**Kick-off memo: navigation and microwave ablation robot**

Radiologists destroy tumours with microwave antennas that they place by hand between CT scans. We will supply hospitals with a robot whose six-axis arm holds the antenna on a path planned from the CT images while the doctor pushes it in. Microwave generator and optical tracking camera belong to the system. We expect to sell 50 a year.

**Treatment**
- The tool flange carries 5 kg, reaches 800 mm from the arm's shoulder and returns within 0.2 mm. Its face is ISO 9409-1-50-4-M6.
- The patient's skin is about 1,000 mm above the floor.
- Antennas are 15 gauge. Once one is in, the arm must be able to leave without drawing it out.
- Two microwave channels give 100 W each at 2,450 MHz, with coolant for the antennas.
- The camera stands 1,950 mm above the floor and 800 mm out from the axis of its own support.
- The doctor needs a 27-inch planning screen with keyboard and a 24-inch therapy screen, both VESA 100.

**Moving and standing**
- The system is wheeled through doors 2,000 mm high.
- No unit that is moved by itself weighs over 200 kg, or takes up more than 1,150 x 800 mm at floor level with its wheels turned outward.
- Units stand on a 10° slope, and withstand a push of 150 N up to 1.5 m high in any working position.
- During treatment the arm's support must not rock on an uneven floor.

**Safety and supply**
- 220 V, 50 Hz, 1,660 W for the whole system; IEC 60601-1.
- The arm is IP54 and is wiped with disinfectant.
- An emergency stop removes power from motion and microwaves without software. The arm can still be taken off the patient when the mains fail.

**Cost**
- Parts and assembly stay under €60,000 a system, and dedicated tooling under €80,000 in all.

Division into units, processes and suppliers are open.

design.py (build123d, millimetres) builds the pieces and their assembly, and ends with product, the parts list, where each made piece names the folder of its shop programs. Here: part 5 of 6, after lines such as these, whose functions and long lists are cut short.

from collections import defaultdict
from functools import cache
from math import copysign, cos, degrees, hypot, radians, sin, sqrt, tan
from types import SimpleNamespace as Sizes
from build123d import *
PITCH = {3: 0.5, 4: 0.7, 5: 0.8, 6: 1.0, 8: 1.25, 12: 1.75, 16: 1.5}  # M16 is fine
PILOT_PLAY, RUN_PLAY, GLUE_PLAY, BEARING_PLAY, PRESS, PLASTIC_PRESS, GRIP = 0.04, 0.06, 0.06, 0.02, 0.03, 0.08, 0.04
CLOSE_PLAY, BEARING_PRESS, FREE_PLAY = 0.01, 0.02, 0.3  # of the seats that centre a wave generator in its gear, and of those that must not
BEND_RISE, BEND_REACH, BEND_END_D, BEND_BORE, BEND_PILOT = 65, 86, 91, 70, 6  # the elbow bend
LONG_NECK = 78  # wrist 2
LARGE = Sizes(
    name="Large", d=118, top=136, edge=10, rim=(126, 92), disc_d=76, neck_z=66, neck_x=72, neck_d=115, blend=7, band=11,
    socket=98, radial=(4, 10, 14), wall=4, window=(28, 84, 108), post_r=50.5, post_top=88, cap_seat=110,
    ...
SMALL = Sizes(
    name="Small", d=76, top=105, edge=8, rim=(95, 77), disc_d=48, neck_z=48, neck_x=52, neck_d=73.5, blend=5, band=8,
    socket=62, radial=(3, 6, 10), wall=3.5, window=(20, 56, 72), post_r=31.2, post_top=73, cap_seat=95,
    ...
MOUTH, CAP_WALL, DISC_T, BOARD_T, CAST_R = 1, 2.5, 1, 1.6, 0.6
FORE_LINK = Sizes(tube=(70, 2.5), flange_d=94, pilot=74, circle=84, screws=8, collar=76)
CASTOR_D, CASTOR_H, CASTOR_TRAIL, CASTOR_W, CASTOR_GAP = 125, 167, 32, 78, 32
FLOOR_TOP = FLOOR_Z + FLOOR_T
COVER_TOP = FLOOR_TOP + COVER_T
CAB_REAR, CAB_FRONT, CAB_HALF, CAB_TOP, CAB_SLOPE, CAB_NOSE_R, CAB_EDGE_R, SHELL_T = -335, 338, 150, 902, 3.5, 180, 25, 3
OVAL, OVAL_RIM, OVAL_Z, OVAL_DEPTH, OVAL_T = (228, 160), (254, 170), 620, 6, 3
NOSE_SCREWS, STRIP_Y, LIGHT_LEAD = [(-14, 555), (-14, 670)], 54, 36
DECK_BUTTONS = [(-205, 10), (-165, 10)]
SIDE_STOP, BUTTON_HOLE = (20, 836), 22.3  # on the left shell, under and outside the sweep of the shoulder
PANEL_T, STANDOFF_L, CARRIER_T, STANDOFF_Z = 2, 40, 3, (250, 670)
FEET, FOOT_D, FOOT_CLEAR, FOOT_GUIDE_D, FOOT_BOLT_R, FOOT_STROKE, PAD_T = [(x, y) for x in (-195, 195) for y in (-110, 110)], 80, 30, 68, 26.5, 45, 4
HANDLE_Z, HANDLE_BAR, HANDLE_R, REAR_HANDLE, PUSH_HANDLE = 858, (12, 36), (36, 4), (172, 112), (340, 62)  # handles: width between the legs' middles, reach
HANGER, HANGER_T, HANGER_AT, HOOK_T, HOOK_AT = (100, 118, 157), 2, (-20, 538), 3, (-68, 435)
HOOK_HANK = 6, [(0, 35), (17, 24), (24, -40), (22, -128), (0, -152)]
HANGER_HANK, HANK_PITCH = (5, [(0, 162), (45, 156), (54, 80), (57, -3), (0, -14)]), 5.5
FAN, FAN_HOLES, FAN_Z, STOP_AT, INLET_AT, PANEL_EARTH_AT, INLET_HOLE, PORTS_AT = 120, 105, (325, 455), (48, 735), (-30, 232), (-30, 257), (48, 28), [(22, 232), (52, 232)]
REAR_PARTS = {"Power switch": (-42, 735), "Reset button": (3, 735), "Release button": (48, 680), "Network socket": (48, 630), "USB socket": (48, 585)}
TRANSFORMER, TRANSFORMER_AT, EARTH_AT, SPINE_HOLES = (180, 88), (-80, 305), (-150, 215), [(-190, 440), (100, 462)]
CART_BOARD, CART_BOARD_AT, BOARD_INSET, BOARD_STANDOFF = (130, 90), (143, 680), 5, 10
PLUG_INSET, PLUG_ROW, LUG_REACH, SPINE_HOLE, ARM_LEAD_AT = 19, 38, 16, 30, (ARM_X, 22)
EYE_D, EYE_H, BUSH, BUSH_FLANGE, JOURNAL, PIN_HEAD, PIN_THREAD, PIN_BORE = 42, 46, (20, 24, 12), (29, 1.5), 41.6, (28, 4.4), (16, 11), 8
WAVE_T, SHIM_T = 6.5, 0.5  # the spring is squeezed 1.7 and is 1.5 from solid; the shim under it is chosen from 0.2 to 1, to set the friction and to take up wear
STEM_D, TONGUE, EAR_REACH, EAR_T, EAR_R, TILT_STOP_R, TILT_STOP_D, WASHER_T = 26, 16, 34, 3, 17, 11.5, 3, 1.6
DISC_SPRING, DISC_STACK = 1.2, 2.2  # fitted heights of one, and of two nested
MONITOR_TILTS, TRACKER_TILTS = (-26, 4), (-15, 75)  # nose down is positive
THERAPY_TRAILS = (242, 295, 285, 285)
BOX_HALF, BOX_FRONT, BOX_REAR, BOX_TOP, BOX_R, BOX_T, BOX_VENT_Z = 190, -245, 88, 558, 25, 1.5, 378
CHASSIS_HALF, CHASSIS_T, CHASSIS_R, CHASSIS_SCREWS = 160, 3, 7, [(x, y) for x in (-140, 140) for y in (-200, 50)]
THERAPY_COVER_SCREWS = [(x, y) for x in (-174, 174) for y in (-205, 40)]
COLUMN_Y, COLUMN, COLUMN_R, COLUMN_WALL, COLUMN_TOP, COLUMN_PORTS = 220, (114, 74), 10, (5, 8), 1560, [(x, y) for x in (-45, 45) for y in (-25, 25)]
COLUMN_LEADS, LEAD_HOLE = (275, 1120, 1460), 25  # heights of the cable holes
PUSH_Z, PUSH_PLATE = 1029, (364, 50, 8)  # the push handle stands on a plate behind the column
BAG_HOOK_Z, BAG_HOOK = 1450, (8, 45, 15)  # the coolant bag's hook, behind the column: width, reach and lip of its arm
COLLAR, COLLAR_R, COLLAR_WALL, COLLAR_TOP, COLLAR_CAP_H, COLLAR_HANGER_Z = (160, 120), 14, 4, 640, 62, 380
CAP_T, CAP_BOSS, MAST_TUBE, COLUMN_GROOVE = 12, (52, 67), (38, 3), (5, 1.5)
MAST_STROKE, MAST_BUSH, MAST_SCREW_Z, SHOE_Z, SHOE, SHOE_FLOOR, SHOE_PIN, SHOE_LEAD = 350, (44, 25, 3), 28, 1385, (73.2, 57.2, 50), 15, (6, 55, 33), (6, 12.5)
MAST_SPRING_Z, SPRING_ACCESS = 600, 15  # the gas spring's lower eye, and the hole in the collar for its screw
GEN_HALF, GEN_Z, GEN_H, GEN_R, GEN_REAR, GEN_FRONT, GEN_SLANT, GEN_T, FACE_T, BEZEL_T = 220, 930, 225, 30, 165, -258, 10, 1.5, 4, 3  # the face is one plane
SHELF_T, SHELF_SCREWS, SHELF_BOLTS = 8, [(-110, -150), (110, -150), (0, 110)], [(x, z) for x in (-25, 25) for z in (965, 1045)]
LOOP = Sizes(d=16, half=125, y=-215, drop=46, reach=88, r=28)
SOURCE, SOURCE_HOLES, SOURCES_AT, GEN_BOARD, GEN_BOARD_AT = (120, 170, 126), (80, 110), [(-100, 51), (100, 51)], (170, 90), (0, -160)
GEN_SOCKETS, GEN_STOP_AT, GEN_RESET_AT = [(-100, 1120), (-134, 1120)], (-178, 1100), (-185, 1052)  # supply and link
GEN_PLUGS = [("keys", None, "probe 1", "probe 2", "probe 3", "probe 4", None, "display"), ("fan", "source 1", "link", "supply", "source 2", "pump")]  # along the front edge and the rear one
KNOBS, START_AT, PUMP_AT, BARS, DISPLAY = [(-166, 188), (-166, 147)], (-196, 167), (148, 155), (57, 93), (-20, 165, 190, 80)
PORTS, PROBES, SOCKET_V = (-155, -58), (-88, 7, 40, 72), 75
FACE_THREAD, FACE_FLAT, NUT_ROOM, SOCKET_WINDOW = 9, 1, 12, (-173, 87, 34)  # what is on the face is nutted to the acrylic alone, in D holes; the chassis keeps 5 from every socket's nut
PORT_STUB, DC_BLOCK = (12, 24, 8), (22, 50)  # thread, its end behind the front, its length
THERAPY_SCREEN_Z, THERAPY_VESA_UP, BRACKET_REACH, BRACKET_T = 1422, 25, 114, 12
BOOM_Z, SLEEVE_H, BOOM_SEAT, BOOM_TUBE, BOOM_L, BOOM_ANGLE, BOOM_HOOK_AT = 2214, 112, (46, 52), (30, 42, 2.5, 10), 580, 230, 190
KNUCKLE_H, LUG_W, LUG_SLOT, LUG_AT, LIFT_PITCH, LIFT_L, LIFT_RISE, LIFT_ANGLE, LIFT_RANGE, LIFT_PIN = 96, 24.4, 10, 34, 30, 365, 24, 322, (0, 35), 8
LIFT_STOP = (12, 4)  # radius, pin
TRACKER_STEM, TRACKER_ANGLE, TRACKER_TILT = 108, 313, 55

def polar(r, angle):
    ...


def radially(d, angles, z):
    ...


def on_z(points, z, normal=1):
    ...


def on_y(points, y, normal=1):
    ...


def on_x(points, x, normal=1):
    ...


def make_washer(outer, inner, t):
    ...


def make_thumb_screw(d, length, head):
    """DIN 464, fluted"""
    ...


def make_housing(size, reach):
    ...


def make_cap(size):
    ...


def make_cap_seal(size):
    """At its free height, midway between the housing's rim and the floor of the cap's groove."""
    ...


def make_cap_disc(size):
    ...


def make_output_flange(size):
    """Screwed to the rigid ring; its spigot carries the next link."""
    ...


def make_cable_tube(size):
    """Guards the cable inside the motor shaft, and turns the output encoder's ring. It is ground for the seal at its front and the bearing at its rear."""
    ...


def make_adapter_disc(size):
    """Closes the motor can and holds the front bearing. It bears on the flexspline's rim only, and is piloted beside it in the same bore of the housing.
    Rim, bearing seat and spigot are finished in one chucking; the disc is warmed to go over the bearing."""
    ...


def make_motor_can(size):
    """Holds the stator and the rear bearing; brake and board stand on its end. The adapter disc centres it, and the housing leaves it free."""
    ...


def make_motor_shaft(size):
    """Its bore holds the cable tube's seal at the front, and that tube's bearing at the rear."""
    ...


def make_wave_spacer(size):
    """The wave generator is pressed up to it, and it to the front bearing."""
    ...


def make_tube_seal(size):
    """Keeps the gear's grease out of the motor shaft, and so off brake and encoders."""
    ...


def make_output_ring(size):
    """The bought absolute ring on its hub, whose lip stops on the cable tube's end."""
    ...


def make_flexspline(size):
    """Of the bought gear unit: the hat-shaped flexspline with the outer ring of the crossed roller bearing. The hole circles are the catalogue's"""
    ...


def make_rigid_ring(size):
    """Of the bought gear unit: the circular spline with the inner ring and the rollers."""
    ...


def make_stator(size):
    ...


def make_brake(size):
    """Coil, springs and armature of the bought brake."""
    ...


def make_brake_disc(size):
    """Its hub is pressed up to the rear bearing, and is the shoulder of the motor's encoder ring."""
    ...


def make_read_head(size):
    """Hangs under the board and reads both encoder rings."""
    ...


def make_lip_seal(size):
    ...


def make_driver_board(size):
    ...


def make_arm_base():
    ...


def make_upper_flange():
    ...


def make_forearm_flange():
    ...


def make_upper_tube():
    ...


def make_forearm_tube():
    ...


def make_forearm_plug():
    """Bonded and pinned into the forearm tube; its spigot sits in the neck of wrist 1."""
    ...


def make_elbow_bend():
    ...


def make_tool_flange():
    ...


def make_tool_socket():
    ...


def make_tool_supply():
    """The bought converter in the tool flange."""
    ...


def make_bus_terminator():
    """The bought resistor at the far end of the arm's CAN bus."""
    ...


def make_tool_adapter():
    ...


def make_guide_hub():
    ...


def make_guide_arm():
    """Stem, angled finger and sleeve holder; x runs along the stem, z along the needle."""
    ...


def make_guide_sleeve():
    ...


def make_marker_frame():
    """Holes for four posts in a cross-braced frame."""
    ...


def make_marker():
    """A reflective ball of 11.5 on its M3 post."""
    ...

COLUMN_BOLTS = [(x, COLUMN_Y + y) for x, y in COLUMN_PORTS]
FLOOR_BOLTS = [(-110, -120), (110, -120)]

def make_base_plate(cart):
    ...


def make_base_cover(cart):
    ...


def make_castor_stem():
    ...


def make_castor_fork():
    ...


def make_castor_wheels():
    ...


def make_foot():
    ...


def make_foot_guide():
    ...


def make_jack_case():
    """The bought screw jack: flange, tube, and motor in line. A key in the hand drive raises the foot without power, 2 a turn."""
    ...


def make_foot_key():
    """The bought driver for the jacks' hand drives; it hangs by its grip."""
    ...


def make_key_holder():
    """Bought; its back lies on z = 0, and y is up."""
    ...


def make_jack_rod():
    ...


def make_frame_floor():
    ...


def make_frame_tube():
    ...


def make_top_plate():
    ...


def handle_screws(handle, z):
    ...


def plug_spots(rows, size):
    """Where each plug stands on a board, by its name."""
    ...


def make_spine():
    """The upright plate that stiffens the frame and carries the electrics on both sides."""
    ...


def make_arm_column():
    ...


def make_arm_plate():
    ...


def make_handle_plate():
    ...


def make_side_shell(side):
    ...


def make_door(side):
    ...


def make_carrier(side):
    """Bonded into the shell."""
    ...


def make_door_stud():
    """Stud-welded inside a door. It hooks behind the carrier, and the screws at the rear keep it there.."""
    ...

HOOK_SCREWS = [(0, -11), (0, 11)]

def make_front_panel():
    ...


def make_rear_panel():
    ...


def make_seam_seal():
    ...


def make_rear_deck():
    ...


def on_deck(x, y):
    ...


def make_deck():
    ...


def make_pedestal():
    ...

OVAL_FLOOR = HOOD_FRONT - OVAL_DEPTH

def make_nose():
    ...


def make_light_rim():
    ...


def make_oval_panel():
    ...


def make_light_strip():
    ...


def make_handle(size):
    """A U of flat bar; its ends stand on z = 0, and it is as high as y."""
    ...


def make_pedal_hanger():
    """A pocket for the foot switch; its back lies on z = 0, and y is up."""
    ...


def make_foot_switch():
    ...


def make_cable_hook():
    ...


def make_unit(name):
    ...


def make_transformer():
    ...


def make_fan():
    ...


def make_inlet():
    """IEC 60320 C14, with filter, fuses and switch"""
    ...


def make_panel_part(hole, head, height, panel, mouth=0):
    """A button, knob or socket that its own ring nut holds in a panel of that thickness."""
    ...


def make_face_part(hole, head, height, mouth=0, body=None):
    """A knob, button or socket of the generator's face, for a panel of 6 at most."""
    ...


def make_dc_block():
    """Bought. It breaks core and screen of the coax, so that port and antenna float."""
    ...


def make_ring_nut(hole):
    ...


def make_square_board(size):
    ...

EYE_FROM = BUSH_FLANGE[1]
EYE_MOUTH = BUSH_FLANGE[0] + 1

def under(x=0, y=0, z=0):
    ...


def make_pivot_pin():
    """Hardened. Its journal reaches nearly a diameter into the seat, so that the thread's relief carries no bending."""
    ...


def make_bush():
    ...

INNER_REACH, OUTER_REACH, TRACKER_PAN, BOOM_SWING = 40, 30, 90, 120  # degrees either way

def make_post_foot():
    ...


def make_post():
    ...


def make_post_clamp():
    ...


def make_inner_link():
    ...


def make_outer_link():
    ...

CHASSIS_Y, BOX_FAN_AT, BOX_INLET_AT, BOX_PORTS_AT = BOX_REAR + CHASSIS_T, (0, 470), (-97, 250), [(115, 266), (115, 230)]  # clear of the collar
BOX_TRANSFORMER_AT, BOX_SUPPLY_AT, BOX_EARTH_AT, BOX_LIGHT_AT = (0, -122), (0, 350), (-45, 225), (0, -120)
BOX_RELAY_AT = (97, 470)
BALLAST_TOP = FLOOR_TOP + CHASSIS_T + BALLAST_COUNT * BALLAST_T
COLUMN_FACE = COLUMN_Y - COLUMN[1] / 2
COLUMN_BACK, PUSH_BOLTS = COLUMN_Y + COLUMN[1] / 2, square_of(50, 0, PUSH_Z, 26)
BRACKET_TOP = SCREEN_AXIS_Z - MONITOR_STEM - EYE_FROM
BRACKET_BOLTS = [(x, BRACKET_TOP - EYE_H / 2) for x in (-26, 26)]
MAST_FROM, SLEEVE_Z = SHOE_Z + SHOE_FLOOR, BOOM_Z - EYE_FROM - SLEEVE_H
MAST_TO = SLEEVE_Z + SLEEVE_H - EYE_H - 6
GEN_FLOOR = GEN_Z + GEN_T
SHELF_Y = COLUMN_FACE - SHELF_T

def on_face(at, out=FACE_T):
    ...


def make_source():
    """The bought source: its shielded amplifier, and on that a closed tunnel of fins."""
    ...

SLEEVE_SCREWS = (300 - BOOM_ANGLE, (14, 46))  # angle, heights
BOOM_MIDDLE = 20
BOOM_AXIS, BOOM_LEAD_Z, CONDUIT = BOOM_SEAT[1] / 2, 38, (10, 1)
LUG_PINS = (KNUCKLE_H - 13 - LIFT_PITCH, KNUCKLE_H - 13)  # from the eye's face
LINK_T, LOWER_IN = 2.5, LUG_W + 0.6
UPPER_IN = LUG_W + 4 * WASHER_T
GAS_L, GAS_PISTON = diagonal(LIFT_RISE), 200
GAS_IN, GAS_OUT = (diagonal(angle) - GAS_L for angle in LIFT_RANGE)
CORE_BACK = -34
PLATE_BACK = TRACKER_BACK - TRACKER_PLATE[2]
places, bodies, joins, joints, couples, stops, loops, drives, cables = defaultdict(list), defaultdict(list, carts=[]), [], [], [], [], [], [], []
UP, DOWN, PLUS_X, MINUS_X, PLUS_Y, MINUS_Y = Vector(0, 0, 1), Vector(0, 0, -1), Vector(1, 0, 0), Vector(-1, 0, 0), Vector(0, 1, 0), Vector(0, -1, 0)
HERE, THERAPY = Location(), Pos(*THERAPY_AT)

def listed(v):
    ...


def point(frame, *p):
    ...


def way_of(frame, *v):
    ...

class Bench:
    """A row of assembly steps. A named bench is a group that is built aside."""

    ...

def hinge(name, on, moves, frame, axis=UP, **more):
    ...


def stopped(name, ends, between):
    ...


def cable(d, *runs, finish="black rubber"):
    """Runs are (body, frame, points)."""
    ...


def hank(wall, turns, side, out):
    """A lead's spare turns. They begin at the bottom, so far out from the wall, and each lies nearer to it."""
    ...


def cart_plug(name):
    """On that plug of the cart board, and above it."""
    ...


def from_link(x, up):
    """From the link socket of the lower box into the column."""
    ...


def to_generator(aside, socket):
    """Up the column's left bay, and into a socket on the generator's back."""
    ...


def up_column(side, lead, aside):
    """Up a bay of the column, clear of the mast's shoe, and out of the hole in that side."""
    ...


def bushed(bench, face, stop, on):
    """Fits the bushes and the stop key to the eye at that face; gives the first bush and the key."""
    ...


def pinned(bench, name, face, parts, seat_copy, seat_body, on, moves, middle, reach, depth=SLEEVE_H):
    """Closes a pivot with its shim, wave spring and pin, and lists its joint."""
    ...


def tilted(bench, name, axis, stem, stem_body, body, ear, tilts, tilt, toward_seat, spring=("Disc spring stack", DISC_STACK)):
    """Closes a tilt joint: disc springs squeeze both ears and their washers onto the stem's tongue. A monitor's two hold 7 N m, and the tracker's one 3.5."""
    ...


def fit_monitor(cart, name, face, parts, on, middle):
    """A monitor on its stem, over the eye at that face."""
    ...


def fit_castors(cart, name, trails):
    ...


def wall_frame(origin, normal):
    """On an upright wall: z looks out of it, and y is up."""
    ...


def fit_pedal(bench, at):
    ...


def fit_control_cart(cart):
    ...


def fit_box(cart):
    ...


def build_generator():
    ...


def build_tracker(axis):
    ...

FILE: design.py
def build_boom():
    mast = THERAPY * Pos(0, COLUMN_Y, 0) * Rot(0, 0, BOOM_ANGLE)
    root, far = mast * Pos(0, 0, BOOM_Z), mast * Pos(BOOM_L, 0, BOOM_Z) * Rot(0, 0, 180)
    lift = Pos(far.position) * Rot(0, 0, LIFT_ANGLE)  # x runs toward the head
    elbow_at, rise = lift * under(0, 0, -EYE_FROM), Vector(cos(radians(LIFT_RISE)), 0, sin(radians(LIFT_RISE))) * LIFT_L
    upper, lower = (lift * Pos(LUG_AT, 0, -EYE_FROM - z) for z in LUG_PINS)
    head_at = lower * Pos(rise + Vector(LUG_AT, 0, -LUG_PINS[0])) * Rot(0, 0, 180)
    stem_at = Pos(point(head_at, 0, 0, -EYE_FROM)) * Rot(0, 0, TRACKER_ANGLE)
    axis = stem_at * Pos(0, 0, -TRACKER_STEM) * Rot(0, TRACKER_TILT, 0)
    boom = Bench("boom", "boom")
    tube = boom.put("Boom tube", root * Pos(0, 0, BOOM_AXIS))
    seats = [boom.put("Boom seat", root, -way_of(root, 1, 0, 0), weld=tube)]
    conduit, = boom.each("Boom conduit", [root * on_x([(0, BOOM_LEAD_Z)], EYE_MOUTH / 2)[0]], BOOM_L, weld=seats[0])
    seats.append(boom.put("Boom seat", far, -way_of(far, 1, 0, 0), weld=[tube, conduit]))
    boom.put("Boom hook", root * Pos(BOOM_HOOK_AT, 0, BOOM_AXIS), way_of(root, 0, 1, 0), glue=tube)
    sleeve, face = Bench("mast sleeve", "mast"), mast * Pos(0, 0, BOOM_Z - EYE_FROM)
    parts = bushed(sleeve, face, -BOOM_MIDDLE, sleeve.put("Mast sleeve", mast * Pos(0, 0, SLEEVE_Z)))
    boom.take(sleeve, DOWN)
    pinned(boom, "boom swivel", face, parts, seats[0], "boom", "mast", "boom", BOOM_MIDDLE, BOOM_SWING)
    elbow = Bench("boom elbow", "boom elbow")
    knuckle = elbow.put("Knuckle", elbow_at)
    parts = bushed(elbow, elbow_at * under(), 180, knuckle)
    boom.take(elbow, DOWN)
    pinned(boom, "boom elbow", elbow_at * under(), parts, seats[1], "boom", "boom", "boom elbow", BOOM_ANGLE - LIFT_ANGLE, BOOM_SWING)
    boom.each("Knuckle cap", [elbow_at * Pos(0, 0, KNUCKLE_H)], body="boom elbow", press=knuckle)
    head = Bench("boom head", "boom head")
    lug = head.put("Knuckle", head_at)
    parts = bushed(head, head_at * under(), 180, lug)
    stem = head.put("Tracker stem", stem_at * under(), DOWN, body="tracker stem")
    pinned(head, "tracker pan", head_at * under(), parts, stem, "tracker stem", "boom head", "tracker stem", LIFT_ANGLE - TRACKER_ANGLE, TRACKER_PAN)
    head.each("Knuckle cap", [head_at * Pos(0, 0, KNUCKLE_H)], press=lug)
    raised = Rot(0, -LIFT_RISE, 0)
    along = way_of(lift * raised, 1, 0, 0)
    gas = Location(Plane(lower.position, x_dir=way_of(lift, 0, 1, 0).cross(point(upper, *rise) - lower.position), z_dir=point(upper, *rise) - lower.position))
    boom.put("Lower lifting link", lower * raised * under(), along, body="lower link")
    boom.step([boom.place("Gas spring", gas, "gas spring"), boom.place("Gas spring rod", gas, "gas spring rod")], way_of(gas), 30)
    link = boom.put("Upper lifting link", upper * raised, along, 420, "upper link")
    boom.take(head, along, 40)
    across = lambda at, y, side=1: at * on_y([(0, 0)], side * y, side)[0]
    boom.each("Link pin", [across(lower, -15)], 50, "boom elbow", press=knuckle)
    boom.each("Link pin", [across(lower * Pos(rise), -15)], 50, "boom head", press=lug)
    washers = {}
    for at, body in ((upper * Pos(rise), "boom head"), (upper, "boom elbow")):
        *_, washers[body] = [boom.put("Friction washer", across(at, LUG_W / 2 + k * WASHER_T, side), UP, 20, body) for side in (-1, 1) for k in (0, 1)]
        boom.each("Cap screw M8x50", [across(at, UPPER_IN / 2 + LINK_T, -1)], 60, body)
        for piece, out in (("Disc spring", 0), ("Lock nut M8", DISC_SPRING)):
            boom.each(piece, [across(at, UPPER_IN / 2 + LINK_T + out)], 20, body)
    stop, = boom.each("Lift stop pin", [across(upper * Pos(0, 0, -LIFT_STOP[0]), -18)], 45, "boom elbow", glue=knuckle)
    tracker, ear = build_tracker(axis)
    boom.take(tracker, DOWN, 60)
    tilted(boom, "tracker tilt", axis, stem, "tracker stem", "tracker", ear, TRACKER_TILTS, TRACKER_TILT, UP, ("Disc spring", DISC_SPRING))
    for at, seat_copy in zip((root, far), seats):
        boom.each("Knuckle cap", [at * Pos(0, 0, BOOM_SEAT[1])], press=seat_copy)

    span = [end - LIFT_RISE for end in LIFT_RANGE]
    hinge("boom lift", "boom elbow", "upper link", upper, MINUS_Y, range=span, holds_by=[washers["boom elbow"], link])
    stopped("boom lift", span, [stop, link])
    hinge("head level", "upper link", "boom head", upper * Pos(rise), MINUS_Y, holds_by=[washers["boom head"], link])
    hinge("lower link", "boom elbow", "lower link", lower, MINUS_Y)
    hinge("gas spring", "boom elbow", "gas spring", lower, MINUS_Y)
    joints.append({"name": "gas spring rod", "type": "slide", "on": "gas spring", "moves": "gas spring rod", "at": listed(point(gas, 0, 0, GAS_PISTON)), "axis": listed(way_of(gas)), "range": [GAS_IN, GAS_OUT]})
    loops.extend({"between": [body, "boom head"], "at": listed(point(at, *rise)), "axis": listed(way_of(lift, 0, -1, 0))} for body, at in (("lower link", lower), ("gas spring rod", upper)))
    middle = sum(LUG_PINS) / 2
    beside = (LUG_AT + 2, 0, middle + 3.5)  # between the stop pin and the gas spring's eye
    seat_way = [(0, 0, -48), (0, 0, -10), (0, 0, BOOM_LEAD_Z - 12), (3.5, 0, BOOM_LEAD_Z - 3.5), (14, 0, BOOM_LEAD_Z), (50, 0, BOOM_LEAD_Z)]
    coils = [(*polar(20, 90 * k - 90), MAST_SPRING_Z + 60 + 30 * k) for k in range(22)]  # loose round the gas spring: they close up as the mast sinks
    cable(4, ("carts", THERAPY, [*from_link(-2, 7), (-1, COLUMN_Y - 21, COLUMN_LEADS[0] + 14), (0, COLUMN_Y - 20, COLUMN_LEADS[0] + 70)]), ("carts", THERAPY * Pos(0, COLUMN_Y), [(-12, -16, MAST_SPRING_Z), *coils]),
          ("mast", THERAPY * Pos(0, COLUMN_Y), [(SHOE_LEAD[1], 0, SHOE_Z - 20), (SHOE_LEAD[1], 0, SHOE_Z + SHOE[2]), (0, 0, COLUMN_TOP), (0, 0, MAST_TO - 20)]), ("boom", root, seat_way), ("boom", far, seat_way[::-1]),
          ("boom elbow", elbow_at, [(5, 0, middle - 8), (17, 0, middle), beside]), ("upper link", upper * raised, [(60, 0, -1), (200, 0, 4), (290, 0, 5), (315, 9, -8)]),
          ("boom head", head_at, [beside, (17, 0, middle), (5, 0, middle - 7), (0, 0, 47), (0, 0, 20)]), ("tracker stem", stem_at, [(0, 0, -16), (0, 0, -39), (-3.5, 0, -47.5), (-13, 0, -51), (-32, 0, -74), (-26, 0, -112)]),
          ("tracker", tracker.frame, [(PLATE_BACK - 8, 0, -4), (PLATE_BACK + 4, 0, 0), (CORE_BACK, 0, 0)]), finish="white rubber")
    return boom, mast

def fit_mast(cart, collar):
    upright = Pos(0, COLUMN_Y, 0)
    mast, cap = Bench("mast", "mast", THERAPY * upright), upright * Pos(0, 0, COLUMN_TOP)
    tube = mast.put("Mast")
    mast.put("Mast shoe", Pos(0, 0, SHOE_Z), DOWN, 50)
    mast.each("Mast pin", on_y([(0, SHOE_Z + SHOE_PIN[2])], -SHOE_PIN[1] / 2), 70, press=tube)
    spring = mast.step([mast.place("Mast spring"), mast.place("Mast spring rod", HERE, "carts")], DOWN, 30)
    cart.take(mast, UP, COLUMN_TOP - MAST_SPRING_Z + 20)
    cart.each("Cap screw M8x80", on_y([(0, MAST_SPRING_Z)], COLUMN_BACK), 120)  # through both walls; the spring's eye bears on its plain shank
    cart.each("Collar plug", on_y([(0, MAST_SPRING_Z)], COLUMN_Y + COLLAR[1] / 2 - COLLAR_WALL), press=collar)
    guide = Bench("column cap", frame=THERAPY * cap)
    guide.put("Mast bush", Pos(0, 0, CAP_BOSS[1]), press=guide.put("Column cap"))
    cart.take(guide, UP, MAST_TO - COLUMN_TOP + 20)
    cart.each("Cap screw M8x30", [cap * at for at in on_z(COLUMN_PORTS, CAP_T)])
    clamp, = cart.each("Hand screw", [cap * radially(MAST_TUBE[0] + 32, [90], MAST_SCREW_Z)[0]], 25)
    joints.append({"name": "mast", "type": "slide", "on": "carts", "moves": "mast", "at": listed(point(THERAPY * cap, 0, 0, 0)), "axis": [0, 0, -1], "range": [0, MAST_STROKE], "holds_by": [clamp, tube]})
    stopped("mast", (0, MAST_STROKE), spring)


def fit_therapy_cart(carts):
    cart = Bench("therapy cart", frame=THERAPY)
    cart.put("Therapy base plate")
    fit_castors(cart, "Therapy", THERAPY_TRAILS)
    cart.put("Therapy floor plate")
    cart.each("Cap screw M8x25", on_z(FLOOR_BOLTS, CASTOR_H, -1))
    cover = cart.put("Therapy base cover", travel=60)
    cart.each("Button screw M4x10", on_z(THERAPY_COVER_SCREWS, COVER_TOP))
    upright = Pos(0, COLUMN_Y, 0)
    column = cart.put("Column", upright)
    cart.each("Cap screw M8x45", on_z(COLUMN_BOLTS, CASTOR_H, -1), 60)
    cart.each("Column grommet", on_y([(0, COLUMN_LEADS[0])], COLUMN_FACE + COLUMN_WALL[1], -1), press=column)
    cart.each("Lead grommet", on_x([(COLUMN_Y, COLUMN_LEADS[1])], COLUMN_WALL[0] - COLUMN[0] / 2, -1) + on_x([(COLUMN_Y, COLUMN_LEADS[2])], COLUMN[0] / 2 - COLUMN_WALL[0]), press=column)
    collar = cart.put("Collar", upright, travel=1400, glue=cover)
    cart.each("Lead grommet", on_y([(0, COLUMN_LEADS[0])], COLUMN_Y - COLLAR[1] / 2 + COLLAR_WALL + 0.5, -1), press=collar)
    cart.put("Collar cap", upright, travel=950, glue=collar)
    fit_box(cart)
    fit_pedal(cart, wall_frame((-COLLAR[0] / 2, COLUMN_Y, COLLAR_HANGER_Z), MINUS_X))
    hook = wall_frame((0, COLUMN_BACK, BAG_HOOK_Z), PLUS_Y)
    cart.each("Bag hook", [hook])
    cart.each("Button screw M4x10", [hook * at for at in on_z(HOOK_SCREWS, HOOK_T)], 20)
    cart.put("Push plate", HERE, PLUS_Y)
    cart.each("Cap screw M6x16", on_y(PUSH_BOLTS, COLUMN_BACK + PUSH_PLATE[2]))
    cart.each("Push handle", [wall_frame((0, COLUMN_BACK + PUSH_PLATE[2], PUSH_Z), PLUS_Y)])
    cart.each("Cap screw M6x20", on_y(handle_screws(PUSH_HANDLE, PUSH_Z), COLUMN_BACK, -1))
    cart.put("Shelf", HERE, MINUS_Y)
    cart.each("Cap screw M6x16", on_y(SHELF_BOLTS, SHELF_Y, -1))
    cart.put("Loop handle", HERE, DOWN)
    cart.each("Cap screw M6x16", on_z([(side * LOOP.half, LOOP.y) for side in (-1, 1)], GEN_FLOOR))
    cart.take_along(build_generator(), [[0, 0, 8], [0, -500, 0]])  # it lifts off its shelf and comes away forward
    cart.each("Cap screw M5x16", on_z(SHELF_SCREWS, GEN_FLOOR - SHELF_T, -1))
    fit_mast(cart, collar)
    bracket_at = Pos(0, COLUMN_FACE, BRACKET_TOP - EYE_H) * Rot(0, 0, -90)
    face = bracket_at * Pos(BRACKET_REACH, 0, EYE_H)
    bracket = cart.put("Monitor bracket", bracket_at, MINUS_Y)
    cart.each("Cap screw M6x20", on_y(BRACKET_BOLTS, COLUMN_FACE - BRACKET_T, -1))
    axis = fit_monitor(cart, "therapy monitor", face, bushed(cart, face, 0, bracket), "carts", 0)
    boom, mast = build_boom()
    cart.take(boom, UP, 80)
    cart.each("Set screw M6x5", [THERAPY.inverse() * mast * radially(MAST_TUBE[0] + 10, SLEEVE_SCREWS[:1], SLEEVE_Z + z)[0] for z in SLEEVE_SCREWS[1]], 20, "mast")
    for d, entry, aside in ((6, (6, 3), -3), (3, (2, -1), 4)):  # video with 24 V, and touch; they hang in a bight that takes up the swivel
        bight = [(x + aside, COLUMN_Y + y + aside, COLUMN_LEADS[2] + z) for x, y, z in ((100, -8, -20), (128, -35, -115), (120, -80, -150), (98, -112, -115))]
        cable(d, ("carts", THERAPY, [*from_link(*entry), *up_column(1, 2, aside), *bight]), ("therapy monitor", THERAPY * axis, [(5, 85 + 2 * aside, -64), (EAR_REACH, 85 + 2 * aside, -60)]))
    carts.take(cart, PLUS_Y)


def wire_control_cart():
    wire = lambda d, *points, finish="black rubber": cable(d, ("carts", HERE, points), finish=finish)
    (rear_x, rear_z), (hole_x, hole_z), back = *SPINE_HOLES, CAB_REAR + PANEL_T + 22
    wire(8, (CAB_REAR + 45, *INLET_AT), (-250, -32, 238), (-205, -45, 275), (-168, -45, 293))
    wire(3, (CAB_REAR + 45, -14, 224), (-235, -16, 220), (EARTH_AT[0] - LUG_REACH, -5, EARTH_AT[1]), finish="green rubber")
    wire(3, (CAB_REAR + 45, -14, 224), (CAB_REAR + 56, -20, 244), (CAB_REAR + 36, -52, 255), (CAB_REAR + PANEL_T + 3, PANEL_EARTH_AT[0] - LUG_REACH, PANEL_EARTH_AT[1]), finish="green rubber")
    wire(8, (10, -45, 305), (25, -45, 305))
    wire(7, (60, -45, 440), (66, -48, 490), (72, -52, 530), (50, -55, 552))
    for up, start, end in ((5, [(38, -25, 440), (46, -25, 464), (72, -24, 472)], [(72, 32, 492), (45, 32, 500)]), (-5, [(hole_x - 15, -55, 440), (hole_x - 10, -45, 454)], [(70, 26, 425), (15, 24, 400)])):
        wire(7, *start, (hole_x + up, -24, hole_z + up - 1), (hole_x + up, 0, hole_z + up), (hole_x + up - 4, 24, hole_z + up), *end)
    wire(7, (45, 40, 540), (118, 40, 540), finish="red rubber")
    wire(7, (130, 58, 577), (112, 62, 602), (50, 65, 606), finish="red rubber")
    wire(6, (15, 30, 430), (62, 50, 448), (80, 56, 500), (88, 50, 600), *cart_plug("supply")[::-1], finish="red rubber")
    wire(5, *cart_plug("bus"), (72, 55, 706), (50, 55, 695))
    wire(5, (-210, -20, 540), (-222, -22, 505), (rear_x - 6, -18, rear_z + 10), (rear_x - 6, 0, rear_z + 4), (rear_x - 14, 20, rear_z + 12), (-222, 30, 540), (-220, 35, 600), (-200, 35, 615), finish="blue rubber")
    for k, (x, y) in enumerate(FEET):
        plug = cart_plug(f"foot {k + 1}")
        down = [(plug[1][0], 62 + 7 * k, 615), (172 + 7 * k, 84, 520)]
        way = [[(150, 84, 468), (60, 72, 456), (-140, 66, 455), (rear_x + 6, 24, rear_z - 3), (rear_x + 6, 0, rear_z - 5), (rear_x + 4, -30, rear_z), (x, -75, 470)], [(150, 92, 474), (-130, 100, 480)],
               [(140, 50, 462), (hole_x + 7, 22, hole_z - 7), (hole_x + 7, 0, hole_z - 7), (hole_x + 22, -26, hole_z), (175, -80, 478)], []][k]
        wire(4, *plug, *down, *way, (x, y, FLOOR_TOP + 278), (x, y, FLOOR_TOP + 250))
    over = lambda y, z: [(40, y, z), (-205, y, z)]
    wire(3, *cart_plug("fans"), *over(50, 742), (-255, 40, 690), (-285, 45, 540), (back + 3, 50, FAN_Z[1] + 30))
    wire(3, (back + 3, 50, FAN_Z[1] - 30), (back + 14, 50, sum(FAN_Z) / 2), (back + 3, 50, FAN_Z[0] + 30))
    wire(4, *cart_plug("pedal"), *over(58, 742), (-250, 45, 690), (-262, 25, 400), (-270, 22, 262), (back, *PORTS_AT[0]))
    wire(6, (-200, 45, 590), (-238, 48, 560), (-250, 46, 400), (-262, 46, 262), (back, *PORTS_AT[1]), finish="blue rubber")
    wire(5, (-210, -50, 560), (-248, -42, 525), (-256, 34, 420), (-268, 36, 290), (back, PORTS_AT[1][0] - 3, PORTS_AT[1][1] + 3))
    stop = lambda aside: [(SIDE_STOP[0] + aside, CAB_HALF - PANEL_T - 22 - deep, SIDE_STOP[1] - low) for deep, low in ((0, 0), (24, 3))]
    wire(5, (back, *STOP_AT), (-262, 52, 738), (-205, 66, 750), (-70, 62, 750), (-30, 54, 762), (-8, 56, 800), *stop(-4)[::-1], finish="yellow rubber")
    wire(5, *stop(4), (34, 62, 805), (40, 56, 768), (66, 68, 744), (104, 94, 700), (140, 92, 605), (140, 66, 577), finish="yellow rubber")
    inside = lambda name, aside=0: [(back + deep, REAR_PARTS[name][0] + aside, REAR_PARTS[name][1]) for deep in (0, 22)]
    for aside, colour in ((-1.1, "yellow"), (1.1, "white")):
        way = [(-250, 20, 752), (-205, 34, 756), (30, 80, 757), (96, 100, 700), (132, 100, 605), (133, 70, 577)]
        wire(2, *inside("Reset button", 3 * aside), *[(x + aside, y + aside, z) for x, y, z in way], finish=f"{colour} rubber")
    wire(3, *inside("Power switch"), (-250, -48, 690), (-240, -58, 520), (-218, -76, 488), (-150, -100, 484), (20, -100, 478), (45, -90, 440))
    wire(4, (75, -85, 440), (80, -86, 500), (72, -86, 565), (50, -86, 580))
    for name, z, colour in (("Network socket", 640, "blue"), ("USB socket", 610, "black")):
        wire(5, *inside(name), (-266, 5, z), (-246, -52, z), (-210, -70, z), finish=f"{colour} rubber")
    wire(3, (-210, -64, 545), (-242, -52, 510), (-250, 28, 415), (-262, 30, 292), (back, PORTS_AT[1][0] - 3, PORTS_AT[1][1] - 3))
    wire(3, (-50, 25, 352), (-50, 25, 318), (-56, 25, 285), finish="red rubber")
    for aside, colour in ((-1.1, "red"), (1.1, "black")):
        wire(2, *inside("Release button", aside - 4), *[(x, y + aside, z) for x, y, z in ((-276, 34, 640), (-272, 16, 480), (-236, 22, 300), (-170, 25, 262), (-120, 25, 260))], finish=f"{colour} rubber")
    wire(3, *cart_plug("enable"), (100, 62, 722), (50, 66, 680))
    wire(4, (128, 40, 483), (122, 46, 450), (100, 60, 340), (-225, 62, 300), (-268, 58, 258), (back, PORTS_AT[1][0] + 3, PORTS_AT[1][1] + 3), finish="yellow rubber")
    wire(5, *cart_plug("stop"), (122, 48, 604), (128, 44, 577), finish="red rubber")
    wire(3, (152, 58, 577), (146, 70, 612), (100, 76, 622), (50, 76, 622), finish="orange rubber")
    for k, at in enumerate(DECK_BUTTONS):
        wire(3, *cart_plug("buttons"), (70, 38 + 4 * k, 752), (30, 34 + 4 * k, 775), (-20, 32 + 4 * k, 805), (-110, 30, 830), point(on_deck(*at), 0, 0, -48), point(on_deck(*at), 0, 0, -SHELL_T - 22))
    wire(3, *cart_plug("light"), (222, 44, 700), (300, LIGHT_LEAD, OVAL_Z), (OVAL_FLOOR - 2, LIGHT_LEAD, OVAL_Z), (OVAL_FLOOR + 3, LIGHT_LEAD + 5, OVAL_Z), (OVAL_FLOOR + 2, STRIP_Y - 5, OVAL_Z))
    for up, colour in ((20, "red"), (23, "black")):
        wire(1.5, (OVAL_FLOOR + 2, STRIP_Y - 5, OVAL_Z + up), (OVAL_FLOOR + 2, 5 - STRIP_Y, OVAL_Z + up), finish=f"{colour} rubber")
    lead = [(CAB_REAR - 60, HANGER_AT[0] - 42, 590), (CAB_REAR - 62, HANGER_AT[0] - 68, 560), (CAB_REAR - 48, -88, 450), (CAB_REAR - 44, -88, 310)]
    spare = hank(wall_frame((CAB_REAR, *HOOK_AT), MINUS_X), *HOOK_HANK, 42)
    wire(5, *lead, *spare, (CAB_REAR - 10, -66, 274), (CAB_REAR - 30, -20, 268), (CAB_REAR - 40, 5, 250), (CAB_REAR - 4, *PORTS_AT[0]), finish="#b8b8b8 rubber")


def wire_therapy_cart():
    wire = lambda d, *points, finish="black rubber": cable(d, ("carts", THERAPY, points), finish=finish)
    spots, board = plug_spots(GEN_PLUGS, GEN_BOARD), GEN_FLOOR + CHASSIS_T + BOARD_STANDOFF + BOARD_T
    plug = lambda name: [(GEN_BOARD_AT[0] + spots[name][0], GEN_BOARD_AT[1] + spots[name][1], board + up) for up in (1, 28)]
    behind = lambda at, depth=22: [point(on_face(at, -CHASSIS_T - back)) for back in (depth + 18, depth)]
    wire(8, (BOX_INLET_AT[0], CHASSIS_Y - 45, BOX_INLET_AT[1]), (-108, 21, 285), (-98, 17, 315), (-52, -48, 341))
    wire(3, (BOX_INLET_AT[0] + 16, CHASSIS_Y - 45, 242), (-56, 28, 232), (-8, 50, 226), (BOX_EARTH_AT[0] + LUG_REACH, CHASSIS_Y - 6, BOX_EARTH_AT[1]), finish="green rubber")
    wire(8, (-50, -100, BALLAST_TOP + TRANSFORMER[1]), (-58, -76, 417), (-70, -15, 395), (-70, 30, 370))
    wire(3, (50, 50, 402), (56, 44, 420), (52, CHASSIS_Y - 28, 440))
    wire(3, (-20, 40, 402), (-10, -60, 480), (*BOX_LIGHT_AT, BOX_TOP - 12), (*BOX_LIGHT_AT, BOX_TOP + 1), (0, BOX_LIGHT_AT[1] - 12, BOX_TOP + 5), (0, BOX_FRONT + 33, BOX_TOP + 2))
    for side in (-1, 1):
        for out, colour in ((-1, "red"), (1, "black")):
            wire(1.5, (side * 40, BOX_FRONT + 28 - out, BOX_TOP + 2), (side * (130 + out), BOX_FRONT + 45 - out, BOX_TOP + 3), (side * (BOX_HALF - 28 + out), -120, BOX_TOP + 2), finish=f"{colour} rubber")
    low, inside, terminals = COLUMN_LEADS[0], GEN_REAR - CHASSIS_T - 22, GEN_FLOOR + CHASSIS_T + 14
    (supply_x, supply_z), (link_x, link_z), (relay_x, relay_z), (port_x, port_z) = *GEN_SOCKETS, BOX_RELAY_AT, BOX_PORTS_AT[0]
    wire(7, (90, 55, 402), (90, 55, relay_z - 47), finish="red rubber")
    wire(9, (relay_x, 18, relay_z - 25), (relay_x - 14, -12, relay_z - 60), (20, 4, 332), (-8, 24, low + 13), (-7, 52, low - 4), (-5, 80, low - 4), (-5, COLUMN_FACE + 4, low - 4), *to_generator(-3, GEN_SOCKETS[0]), finish="red rubber")
    wire(3, (105, 55, 402), (105, 55, relay_z - 47))
    wire(3, (100, 50, 297), (104, 48, 282), (port_x - 2, CHASSIS_Y - 25, port_z + 4))
    wire(4, (port_x + 3, CHASSIS_Y - 25, port_z), (125, 40, port_z + 14), (126, 14, 350), (relay_x + 18, 4, relay_z - 20), (relay_x + 12, 18, relay_z), finish="yellow rubber")
    wire(5, *from_link(5, -5), *to_generator(5, GEN_SOCKETS[1]), finish="blue rubber")
    wire(4, (GEN_STOP_AT[0], inside, GEN_STOP_AT[1]), (GEN_STOP_AT[0] + 20, inside - 24, GEN_STOP_AT[1] + 9), (link_x - 3, inside, link_z), finish="yellow rubber")
    for aside, colour in ((-1.1, "yellow"), (1.1, "white")):
        way = [(GEN_RESET_AT[0], inside, GEN_RESET_AT[1]), (GEN_RESET_AT[0] + 4, inside - 30, GEN_RESET_AT[1] + 18), (link_x - 12, inside - 32, link_z - 14), (link_x, inside, link_z - 4)]
        wire(2, *[(x + aside, y, z) for x, y, z in way], finish=f"{colour} rubber")
    for k, (x, y) in enumerate(SOURCES_AT):
        face = x - copysign(SOURCE[0] / 2, x)
        wire(5, (supply_x + 6 * k - 3, inside, supply_z), (supply_x + 20 + 6 * k, 100 + 8 * k, 1112), (12 * k - 6, 70, 1070), (12 * k - 6, 60, 985), (face, 50, terminals), finish="red rubber")
        wire(3, *plug("fan"), (-45 + 20 * k, -75, 1030), (-22 + 44 * k, 20, 1040), (-24 + 48 * k, 125, 1040), (face, GEN_REAR - CHASSIS_T - 12, 1040))
    wire(4, (supply_x, inside, supply_z - 5), (supply_x + 10, 90, 1090), (0, -50, 1065), *plug("supply")[::-1], finish="red rubber")
    wire(5, (link_x + 2, inside, link_z), (link_x + 14, 70, 1095), (-30, -60, 1072), *plug("link")[::-1], finish="blue rubber")
    wire(3, (BOX_PORTS_AT[1][0], CHASSIS_Y - 25, BOX_PORTS_AT[1][1]), (port_x, CHASSIS_Y - 45, sum(z for x, z in BOX_PORTS_AT) / 2), (port_x, CHASSIS_Y - 25, port_z - 4))
    for k, ((x, y), u) in enumerate(zip(SOURCES_AT, PORTS), 1):
        front = y - SOURCE[1] / 2
        wire(5, (x, front, terminals), (x - 4 * k, front - 40, terminals + 22), ((x + u) / 2, front - 80, 990), *behind((u, SOCKET_V), PORT_STUB[1] - PORT_STUB[2] + DC_BLOCK[1] - FACE_T - CHASSIS_T), finish="#b87333 rubber")
        wire(4, *plug(f"source {k}"), (0.5 * x, front - 45, terminals + 25), (0.55 * x, front, terminals))
    for k, u in enumerate(PROBES, 1):
        for aside, colour in ((-1, "brown"), (1, "white")):
            wire(1.5, *[Vector(p) + (aside, 0, 0) for p in (*plug(f"probe {k}"), *[(u + 12, -186, board + 26)] * (u < PORTS[1]), *behind((u, SOCKET_V)))], finish=f"{colour} rubber")
    for at in (*KNOBS, START_AT):
        for aside, colour in [(-2.2, "white"), (2.2, "black"), (0, "grey")][:2 + (at in KNOBS)]:
            wire(1.5, *[Vector(p) + (aside, aside, 0) for p in (*plug("keys"), (-110, -165, 1040), *behind(at))], finish=f"{colour} rubber")
    wire(3, *plug("display"), *behind(DISPLAY[:2], 6))
    wire(4, *plug("pump"), (110, -112, 1040), *behind(PUMP_AT, 78))
    side = -COLLAR[0] / 2
    spare = hank(wall_frame((side, COLUMN_Y, COLLAR_HANGER_Z), MINUS_X), *HANGER_HANK, 58)
    wire(5, (side - 60, COLUMN_Y - 42, COLLAR_HANGER_Z + 50), (side - 60, COLUMN_Y - 62, COLLAR_HANGER_Z + 5), *spare, (side - 30, 135, 270), (0, 128, 232), (92, 128, 230), (BOX_PORTS_AT[1][0], CHASSIS_Y + 4, BOX_PORTS_AT[1][1]), finish="#b8b8b8 rubber")


# ================================================================ the pieces
WHITE, GREY, STEEL, BRIGHT, DARK = "white paint", "#8a8c8e paint", "dark grey paint", "polished aluminium", "black plastic"
AL, AL_SHEET, AL_CAST, MILD, SHEET, STAINLESS, POM = "aluminium 6061-T6", "aluminium 5052-H32", "aluminium A356", "mild steel S235", "steel DC01", "stainless steel 304", "acetal (POM)"


def made(folder, material, finish, **more):
    return {"folder": folder, "material": material, "finish": finish, **more}


def bought(name, grams, finish, material="steel", **more):
    return {"bought": name, "grams": grams, "finish": finish, "material": material, **more}


def threads(d, spots, length, male=False, pitch=None):
    return [{"male": male, "d": d, "pitch": pitch or PITCH[d], "from": listed(at.position), "to": listed(point(at, 0, 0, -length))} for at in spots]


def gear_seat(j):
    """The housing's one bore centres both the gear and the adapter disc."""
    return {"general": "ISO 2768-mK", "features": [{"at": [0, 0, j.gear[1]], "d": j.gear_d, "size": "H6"}]}


def bearing_pilot(j):
    """The adapter disc holds the front bearing without play, and true to its rim."""
    rim = [j.gear_d / 2 - CLOSE_PLAY / 2, 0, (j.gear[1] + j.adapter) / 2]
    return {"general": "ISO 2768-mK", "datums": [[j.gear_d / 2 - 1, 0, j.gear[1]], rim],
            "features": [{"at": rim, "size": "js6"}, {"at": [(j.stator_d - CLOSE_PLAY) / 2, 0, j.adapter + 1], "size": "js6"},
                         {"at": [0, 0, j.front_bearing + 2], "d": j.bearing[1] - BEARING_PRESS, "size": "JS6", "position": 0.015}]}


def standoff(d, length):
    return bought(f"hexagon standoff M{d}x{length}, male to female", round(0.007 * 3.46 * (d - 0.5) ** 2 * length, 1), "zinc steel", threads=threads(d, [HERE], 2 * d + 1, True) + threads(d, [Pos(0, 0, length)], 2.5 * d))


def panel_part(name, grams, finish, hole, panel):
    return bought(name, grams, finish, "plastic", threads=threads(hole, [HERE], panel + 22, True, 1))


def face_part(name, grams, finish, hole, more=()):
    return bought(name, grams, finish, "plastic", threads=[*threads(hole, [HERE], FACE_THREAD, True, 1), *more])


def ring_nut(hole):
    return bought(f"ring nut M{hole}x1", 2, "zinc steel", threads=threads(hole, [Pos(0, 0, 3)], 3, pitch=1))


CASTOR = "twin-wheel medical castor 125 mm, 100 kg, with brake, stem M12"
JACK = "self-locking screw jack actuator 24 V 1.5 A, 1500 N, 45 mm stroke, with limit switches and a hand drive for a 4 mm hexagon key"  # each stops when its current shows 300 N, so that all four bear and the braked castors stay on the floor
GAS_SPRING = "gas spring 8/18, 440 N, eyes 8 mm"  # on a lever of 29 mm, against 3.6 kg on one of 365
MAST_SPRING = "gas spring 8/18, 90 N, 350 mm stroke, eye 8 mm and stud M8"  # against 8.4 kg
MICROWAVES = "solid-state microwave source 2450 MHz 100 W, 28 V 8 A, with circulator, forward and reflected power detectors and thermal trip, on a tunnel heat sink"
GEAR = {"Large": "strain wave reducer size 25, 100:1, with crossed roller bearing (SHG-25-100-2SO), solid wave generator bored 25 to order",
        "Small": "strain wave reducer size 14, 100:1, with crossed roller bearing (SHG-14-100-2SO), solid wave generator bored 17 to order"}
MOTOR = {"Large": "frameless torque motor 85x23 mm, 48 V, 1.6 N m, 3000 rpm", "Small": "frameless torque motor 50x16 mm, 48 V, 0.3 N m, 3000 rpm"}  # 1.6 x 101 x 0.7 = 113 N m; the large gear bears a mean of 140
BRAKE = {"Large": "spring-applied brake 48 V 6 W, 2 N m, with a second release winding 24 V 6 W", "Small": "spring-applied brake 48 V 3 W, 0.35 N m"}
SCREEN = {"Control": "medical monitor 27 inch, 24 V 45 W, VESA 100", "Therapy": "medical touch monitor 24 inch, 24 V 35 W, VESA 100"}

if __name__ == "__main__":
    carts = Bench()
    tool = fit_control_cart(carts)
    fit_therapy_cart(carts)
    wire_control_cart()
    wire_therapy_cart()
    assembly = Compound(children=[
        *[at * make_base_plate("Control") for at in places["Control base plate"]],  # Control base plate
        *[at * make_base_cover("Control") for at in places["Control base cover"]],  # Control base cover
        *[at * make_frame_floor() for at in places["Frame floor"]],  # Frame floor
        *[at * make_frame_tube() for at in places["Frame tube"]],  # Frame tube
        *[at * make_spine() for at in places["Spine"]],  # Spine
        *[at * make_top_plate() for at in places["Top plate"]],  # Top plate
        *[at * make_arm_column() for at in places["Arm column"]],  # Arm column
        *[at * make_arm_plate() for at in places["Arm plate"]],  # Arm plate
        *[at * make_handle_plate() for at in places["Handle plate"]],  # Handle plate
        *[at * make_castor_stem() for at in places["Castor stem"]],  # Castor stem
        *[at * make_castor_fork() for at in places["Castor fork"]],  # Castor fork
        *[at * make_castor_wheels() for at in places["Castor wheels"]],  # Castor wheels
        *[at * make_foot_guide() for at in places["Foot guide"]],  # Foot guide
        *[at * make_foot() for at in places["Foot"]],  # Foot
        *[at * make_washer(FOOT_D - 10, 20, PAD_T) for at in places["Foot pad"]],  # Foot pad
        *[at * make_jack_case() for at in places["Foot jack"]],  # Foot jack
        *[at * make_jack_rod() for at in places["Foot jack rod"]],  # Foot jack rod
        *[at * make_foot_key() for at in places["Foot key"]],  # Foot key
        *[at * make_key_holder() for at in places["Key holder"]],  # Key holder
        *[at * make_side_shell(-1) for at in places["Right shell"]],  # Right shell
        *[at * make_carrier(-1) for at in places["Right carrier"]],  # Right carrier
        *[at * make_door(-1) for at in places["Right door"]],  # Right door
        *[at * make_side_shell(1) for at in places["Left shell"]],  # Left shell
        *[at * make_carrier(1) for at in places["Left carrier"]],  # Left carrier
        *[at * make_door(1) for at in places["Left door"]],  # Left door
        *[at * make_door_stud() for at in places["Door stud"]],  # Door stud
        *[at * make_front_panel() for at in places["Front panel"]],  # Front panel
        *[at * make_rear_panel() for at in places["Rear panel"]],  # Rear panel
        *[at * make_rear_deck() for at in places["Rear deck"]],  # Rear deck
        *[at * make_deck() for at in places["Deck"]],  # Deck
        *[at * make_pedestal() for at in places["Pedestal"]],  # Pedestal
        *[at * make_seam_seal() for at in places["Seam seal"]],  # Seam seal
        *[at * make_nose() for at in places["Nose"]],  # Nose
        *[at * make_light_rim() for at in places["Light rim"]],  # Light rim
        *[at * make_oval_panel() for at in places["Oval panel"]],  # Oval panel
        *[at * make_light_strip() for at in places["Light strip"]],  # Light strip
        *[at * make_handle(REAR_HANDLE) for at in places["Rear handle"]],  # Rear handle
        *[at * make_pedal_hanger() for at in places["Pedal hanger"]],  # Pedal hanger
        *[at * make_cable_hook() for at in places["Cable hook"]],  # Cable hook
        *[at * make_foot_switch() for at in places["Foot switch"]],  # Foot switch
        *[at * make_unit("Workstation") for at in places["Workstation"]],  # Workstation
        *[at * make_unit("Battery backup") for at in places["Battery backup"]],  # Battery backup
        *[at * make_unit("Arm controller") for at in places["Arm controller"]],  # Arm controller
        *[at * make_unit("Drive supply") for at in places["Drive supply"]],  # Drive supply
        *[at * make_unit("Logic supply") for at in places["Logic supply"]],  # Logic supply
        *[at * make_unit("Safety relay") for at in places["Safety relay"]],  # Safety relay
        *[at * make_unit("Generator supply") for at in places["Generator supply"]],  # Generator supply
        *[at * make_unit("Release battery") for at in places["Release battery"]],  # Release battery
        *[at * make_source() for at in places["Microwave source"]],  # Microwave source
        *[at * make_transformer() for at in places["Isolation transformer"]],  # Isolation transformer
        *[at * make_fan() for at in places["Fan"]],  # Fan
        *[at * make_inlet() for at in places["Mains inlet"]],  # Mains inlet
        *[at * make_panel_part(22, 40, 30, PANEL_T) for at in places["Stop button"]],  # Stop button
        *[at * make_panel_part(22, 27, 5, SHELL_T) for at in places["Deck button"]],  # Deck button
        *[at * make_panel_part(22, 27, 5, PANEL_T) for at in places["Power switch"]],  # Power switch
        *[at * make_panel_part(22, 27, 4, PANEL_T) for at in places["Reset button"]],  # Reset button
        *[at * make_panel_part(22, 29, 5, PANEL_T) for at in places["Release button"]],  # Release button
        *[at * make_panel_part(22, 28, 5, PANEL_T, 16) for at in places["Network socket"]],  # Network socket
        *[at * make_panel_part(22, 28, 5, PANEL_T, 14) for at in places["USB socket"]],  # USB socket
        *[at * make_panel_part(16, 22, 4, PANEL_T, 12) for at in places["Panel socket"]],  # Panel socket
        *[at * make_panel_part(16, 22, 4, CHASSIS_T, 12) for at in places["Box socket"]],  # Box socket
        *[at * make_panel_part(22, 28, 4, CHASSIS_T, 17) for at in places["Supply socket"]],  # Supply socket
        *[at * make_face_part(10, 23, 14) for at in places["Knob"]],  # Knob
        *[at * make_face_part(16, 22, 3) for at in places["Start button"]],  # Start button
        *[at * make_face_part(16, 20, 10, 13, PORT_STUB[:2]) for at in places["Microwave port"]],  # Microwave port
        *[at * make_face_part(10, 14, 7, 7) for at in places["Probe socket"]],  # Probe socket
        *[at * make_dc_block() for at in places["DC block"]],  # DC block
        *[at * make_ring_nut(10) for at in places["Ring nut M10"]],  # Ring nut M10
        *[at * make_ring_nut(16) for at in places["Ring nut M16"]],  # Ring nut M16
        *[at * make_ring_nut(22) for at in places["Ring nut M22"]],  # Ring nut M22
        *[at * make_square_board(CART_BOARD) for at in places["Cart board"]],  # Cart board
        *[at * make_arm_base() for at in places["Arm base"]],  # Arm base
        *[at * make_housing("Large", LARGE.neck_x) for at in places["Large housing"]],  # Large housing
        *[at * make_housing("Small", SMALL.neck_x) for at in places["Small housing"]],  # Small housing
        *[at * make_housing("Small", LONG_NECK) for at in places["Long small housing"]],  # Long small housing
        *[at * make_cap("Large") for at in places["Large cap"]],  # Large cap
        *[at * make_cap_seal("Large") for at in places["Large cap seal"]],  # Large cap seal
        *[at * make_cap_disc("Large") for at in places["Large cap disc"]],  # Large cap disc
        *[at * make_output_flange("Large") for at in places["Large output flange"]],  # Large output flange
        *[at * make_cable_tube("Large") for at in places["Large cable tube"]],  # Large cable tube
        *[at * make_adapter_disc("Large") for at in places["Large adapter disc"]],  # Large adapter disc
        *[at * make_motor_can("Large") for at in places["Large motor can"]],  # Large motor can
        *[at * make_motor_shaft("Large") for at in places["Large motor shaft"]],  # Large motor shaft
        *[at * make_wave_spacer("Large") for at in places["Large wave spacer"]],  # Large wave spacer

        *[at * make_driver_board("Large") for at in places["Large driver board"]],  # Large driver board
        *[at * make_flexspline("Large") for at in places["Large flexspline"]],  # Large flexspline
        *[at * make_rigid_ring("Large") for at in places["Large rigid ring"]],  # Large rigid ring
        *[at * make_washer(LARGE.spline_d - 0.1, LARGE.bearing[0] - PRESS, LARGE.wave[1] - LARGE.wave[0]) for at in places["Large wave generator"]],  # Large wave generator
        *[at * make_stator("Large") for at in places["Large stator"]],  # Large stator
        *[at * make_washer(LARGE.gap_d, LARGE.rotor_bore, LARGE.stator_end - LARGE.stack_from) for at in places["Large rotor"]],  # Large rotor
        *[at * make_brake("Large") for at in places["Large brake"]],  # Large brake
        *[at * make_brake_disc("Large") for at in places["Large brake disc"]],  # Large brake disc
        *[at * make_washer(LARGE.ring_d, LARGE.bearing[0], LARGE.bearing[2]) for at in places["Large bearing inner ring"]],  # Large bearing inner ring
        *[at * make_washer(LARGE.bearing[1], LARGE.ring_d + 0.1, LARGE.bearing[2]) for at in places["Large bearing outer ring"]],  # Large bearing outer ring
        *[at * make_washer(LARGE.tube_bearing[1], LARGE.tube[0], LARGE.tube_bearing[2]) for at in places["Large tube bearing inner ring"]],  # Large tube bearing inner ring
        *[at * make_washer(LARGE.tube_bearing[0], LARGE.tube_bearing[1] + 0.1, LARGE.tube_bearing[2]) for at in places["Large tube bearing outer ring"]],  # Large tube bearing outer ring
        *[at * make_washer(LARGE.bearing[1] - 0.4, LARGE.bearing[1] - 4, 1) for at in places["Large wave spring"]],  # Large wave spring
        *[at * make_washer(LARGE.encoder[0], LARGE.bearing[0] + GLUE_PLAY, 3) for at in places["Large motor encoder ring"]],  # Large motor encoder ring
        *[at * make_output_ring("Large") for at in places["Large output encoder ring"]],  # Large output encoder ring
        *[at * make_read_head("Large") for at in places["Large encoder read head"]],  # Large encoder read head
        *[at * make_lip_seal("Large") for at in places["Large lip seal"]],  # Large lip seal
        *[at * make_tube_seal("Large") for at in places["Large tube seal"]],  # Large tube seal
        *[at * make_washer(LARGE.d, LARGE.neck_d - GRIP, LARGE.band) for at in places["Large band"]],  # Large band
        *[at * make_cap("Small") for at in places["Small cap"]],  # Small cap
        *[at * make_cap_seal("Small") for at in places["Small cap seal"]],  # Small cap seal
        *[at * make_cap_disc("Small") for at in places["Small cap disc"]],  # Small cap disc
        *[at * make_output_flange("Small") for at in places["Small output flange"]],  # Small output flange
        *[at * make_cable_tube("Small") for at in places["Small cable tube"]],  # Small cable tube
        *[at * make_adapter_disc("Small") for at in places["Small adapter disc"]],  # Small adapter disc
        *[at * make_motor_can("Small") for at in places["Small motor can"]],  # Small motor can
        *[at * make_motor_shaft("Small") for at in places["Small motor shaft"]],  # Small motor shaft
        *[at * make_wave_spacer("Small") for at in places["Small wave spacer"]],  # Small wave spacer
        *[at * make_driver_board("Small") for at in places["Small driver board"]],  # Small driver board
        *[at * make_flexspline("Small") for at in places["Small flexspline"]],  # Small flexspline
        *[at * make_rigid_ring("Small") for at in places["Small rigid ring"]],  # Small rigid ring
        *[at * make_washer(SMALL.spline_d - 0.1, SMALL.bearing[0] - PRESS, SMALL.wave[1] - SMALL.wave[0]) for at in places["Small wave generator"]],  # Small wave generator
        *[at * make_stator("Small") for at in places["Small stator"]],  # Small stator
        *[at * make_washer(SMALL.gap_d, SMALL.rotor_bore, SMALL.stator_end - SMALL.stack_from) for at in places["Small rotor"]],  # Small rotor
        *[at * make_brake("Small") for at in places["Small brake"]],  # Small brake
        *[at * make_brake_disc("Small") for at in places["Small brake disc"]],  # Small brake disc
        *[at * make_washer(SMALL.ring_d, SMALL.bearing[0], SMALL.bearing[2]) for at in places["Small bearing inner ring"]],  # Small bearing inner ring
        *[at * make_washer(SMALL.bearing[1], SMALL.ring_d + 0.1, SMALL.bearing[2]) for at in places["Small bearing outer ring"]],  # Small bearing outer ring
        *[at * make_washer(SMALL.tube_bearing[1], SMALL.tube[0], SMALL.tube_bearing[2]) for at in places["Small tube bearing inner ring"]],  # Small tube bearing inner ring
        *[at * make_washer(SMALL.tube_bearing[0], SMALL.tube_bearing[1] + 0.1, SMALL.tube_bearing[2]) for at in places["Small tube bearing outer ring"]],  # Small tube bearing outer ring
        *[at * make_washer(SMALL.bearing[1] - 0.4, SMALL.bearing[1] - 4, 1) for at in places["Small wave spring"]],  # Small wave spring
        *[at * make_washer(SMALL.encoder[0], SMALL.bearing[0] + GLUE_PLAY, 3) for at in places["Small motor encoder ring"]],  # Small motor encoder ring
        *[at * make_output_ring("Small") for at in places["Small output encoder ring"]],  # Small output encoder ring
        *[at * make_read_head("Small") for at in places["Small encoder read head"]],  # Small encoder read head
        *[at * make_lip_seal("Small") for at in places["Small lip seal"]],  # Small lip seal
        *[at * make_tube_seal("Small") for at in places["Small tube seal"]],  # Small tube seal
        *[at * make_washer(SMALL.d, SMALL.neck_d - GRIP, SMALL.band) for at in places["Small band"]],  # Small band
        *[at * make_washer(FORE_LINK.flange_d, BEND_END_D - GRIP, LARGE.band) for at in places["Forearm band"]],  # Forearm band
        *[at * make_upper_tube() for at in places["Upper arm tube"]],  # Upper arm tube
        *[at * make_upper_flange() for at in places["Upper arm flange"]],  # Upper arm flange
        *[at * make_forearm_tube() for at in places["Forearm tube"]],  # Forearm tube
        *[at * make_forearm_flange() for at in places["Forearm flange"]],  # Forearm flange
        *[at * make_forearm_plug() for at in places["Forearm plug"]],  # Forearm plug
        *[at * make_tool_flange() for at in places["Tool flange"]],  # Tool flange
        *[at * make_tool_adapter() for at in places["Tool adapter"]],  # Tool adapter
        *[at * make_guide_hub() for at in places["Guide hub"]],  # Guide hub
        *[at * make_guide_arm() for at in places["Guide arm"]],  # Guide arm
        *[at * make_elbow_bend() for at in places["Elbow bend"]],  # Elbow bend
        *[at * make_tool_socket() for at in places["Tool socket"]],  # Tool socket
        *[at * make_tool_supply() for at in places["Tool supply"]],  # Tool supply
        *[at * make_bus_terminator() for at in places["Bus terminator"]],  # Bus terminator
        *[at * make_marker_frame() for at in places["Marker frame"]],  # Marker frame
        *[at * make_guide_sleeve() for at in places["Guide sleeve"]],  # Guide sleeve
        *[at * make_marker() for at in places["Marker ball"]],  # Marker ball
        *[at * make_thumb_screw(6, 16, 28) for at in places["Hand screw"]],  # Hand screw
        *[at * make_thumb_screw(3, 10, 11) for at in places["Sleeve screw"]],  # Sleeve screw
        *[at * make_post_foot() for at in places["Post foot"]],  # Post foot
        *[at * make_post() for at in places["Monitor post"]],  # Monitor post
        *[at * make_post_clamp() for at in places["Post clamp"]],  # Post clamp
        *[at * make_inner_link() for at in places["Inner monitor link"]],  # Inner monitor link
        *[at * make_outer_link() for at in places["Outer monitor link"]],  # Outer monitor link
        *[at * make_pivot_pin() for at in places["Pivot pin"]],  # Pivot pin
        *[at * make_bush() for at in places["Pivot bush"]],  # Pivot bush
        *[at * make_washer(PIN_HEAD[0], BUSH[0] + 0.4, WAVE_T) for at in places["Pivot wave spring"]],  # Pivot wave spring
        *[at * make_washer(PIN_HEAD[0], BUSH[0] + 0.1, SHIM_T) for at in places["Pivot shim"]],  # Pivot shim
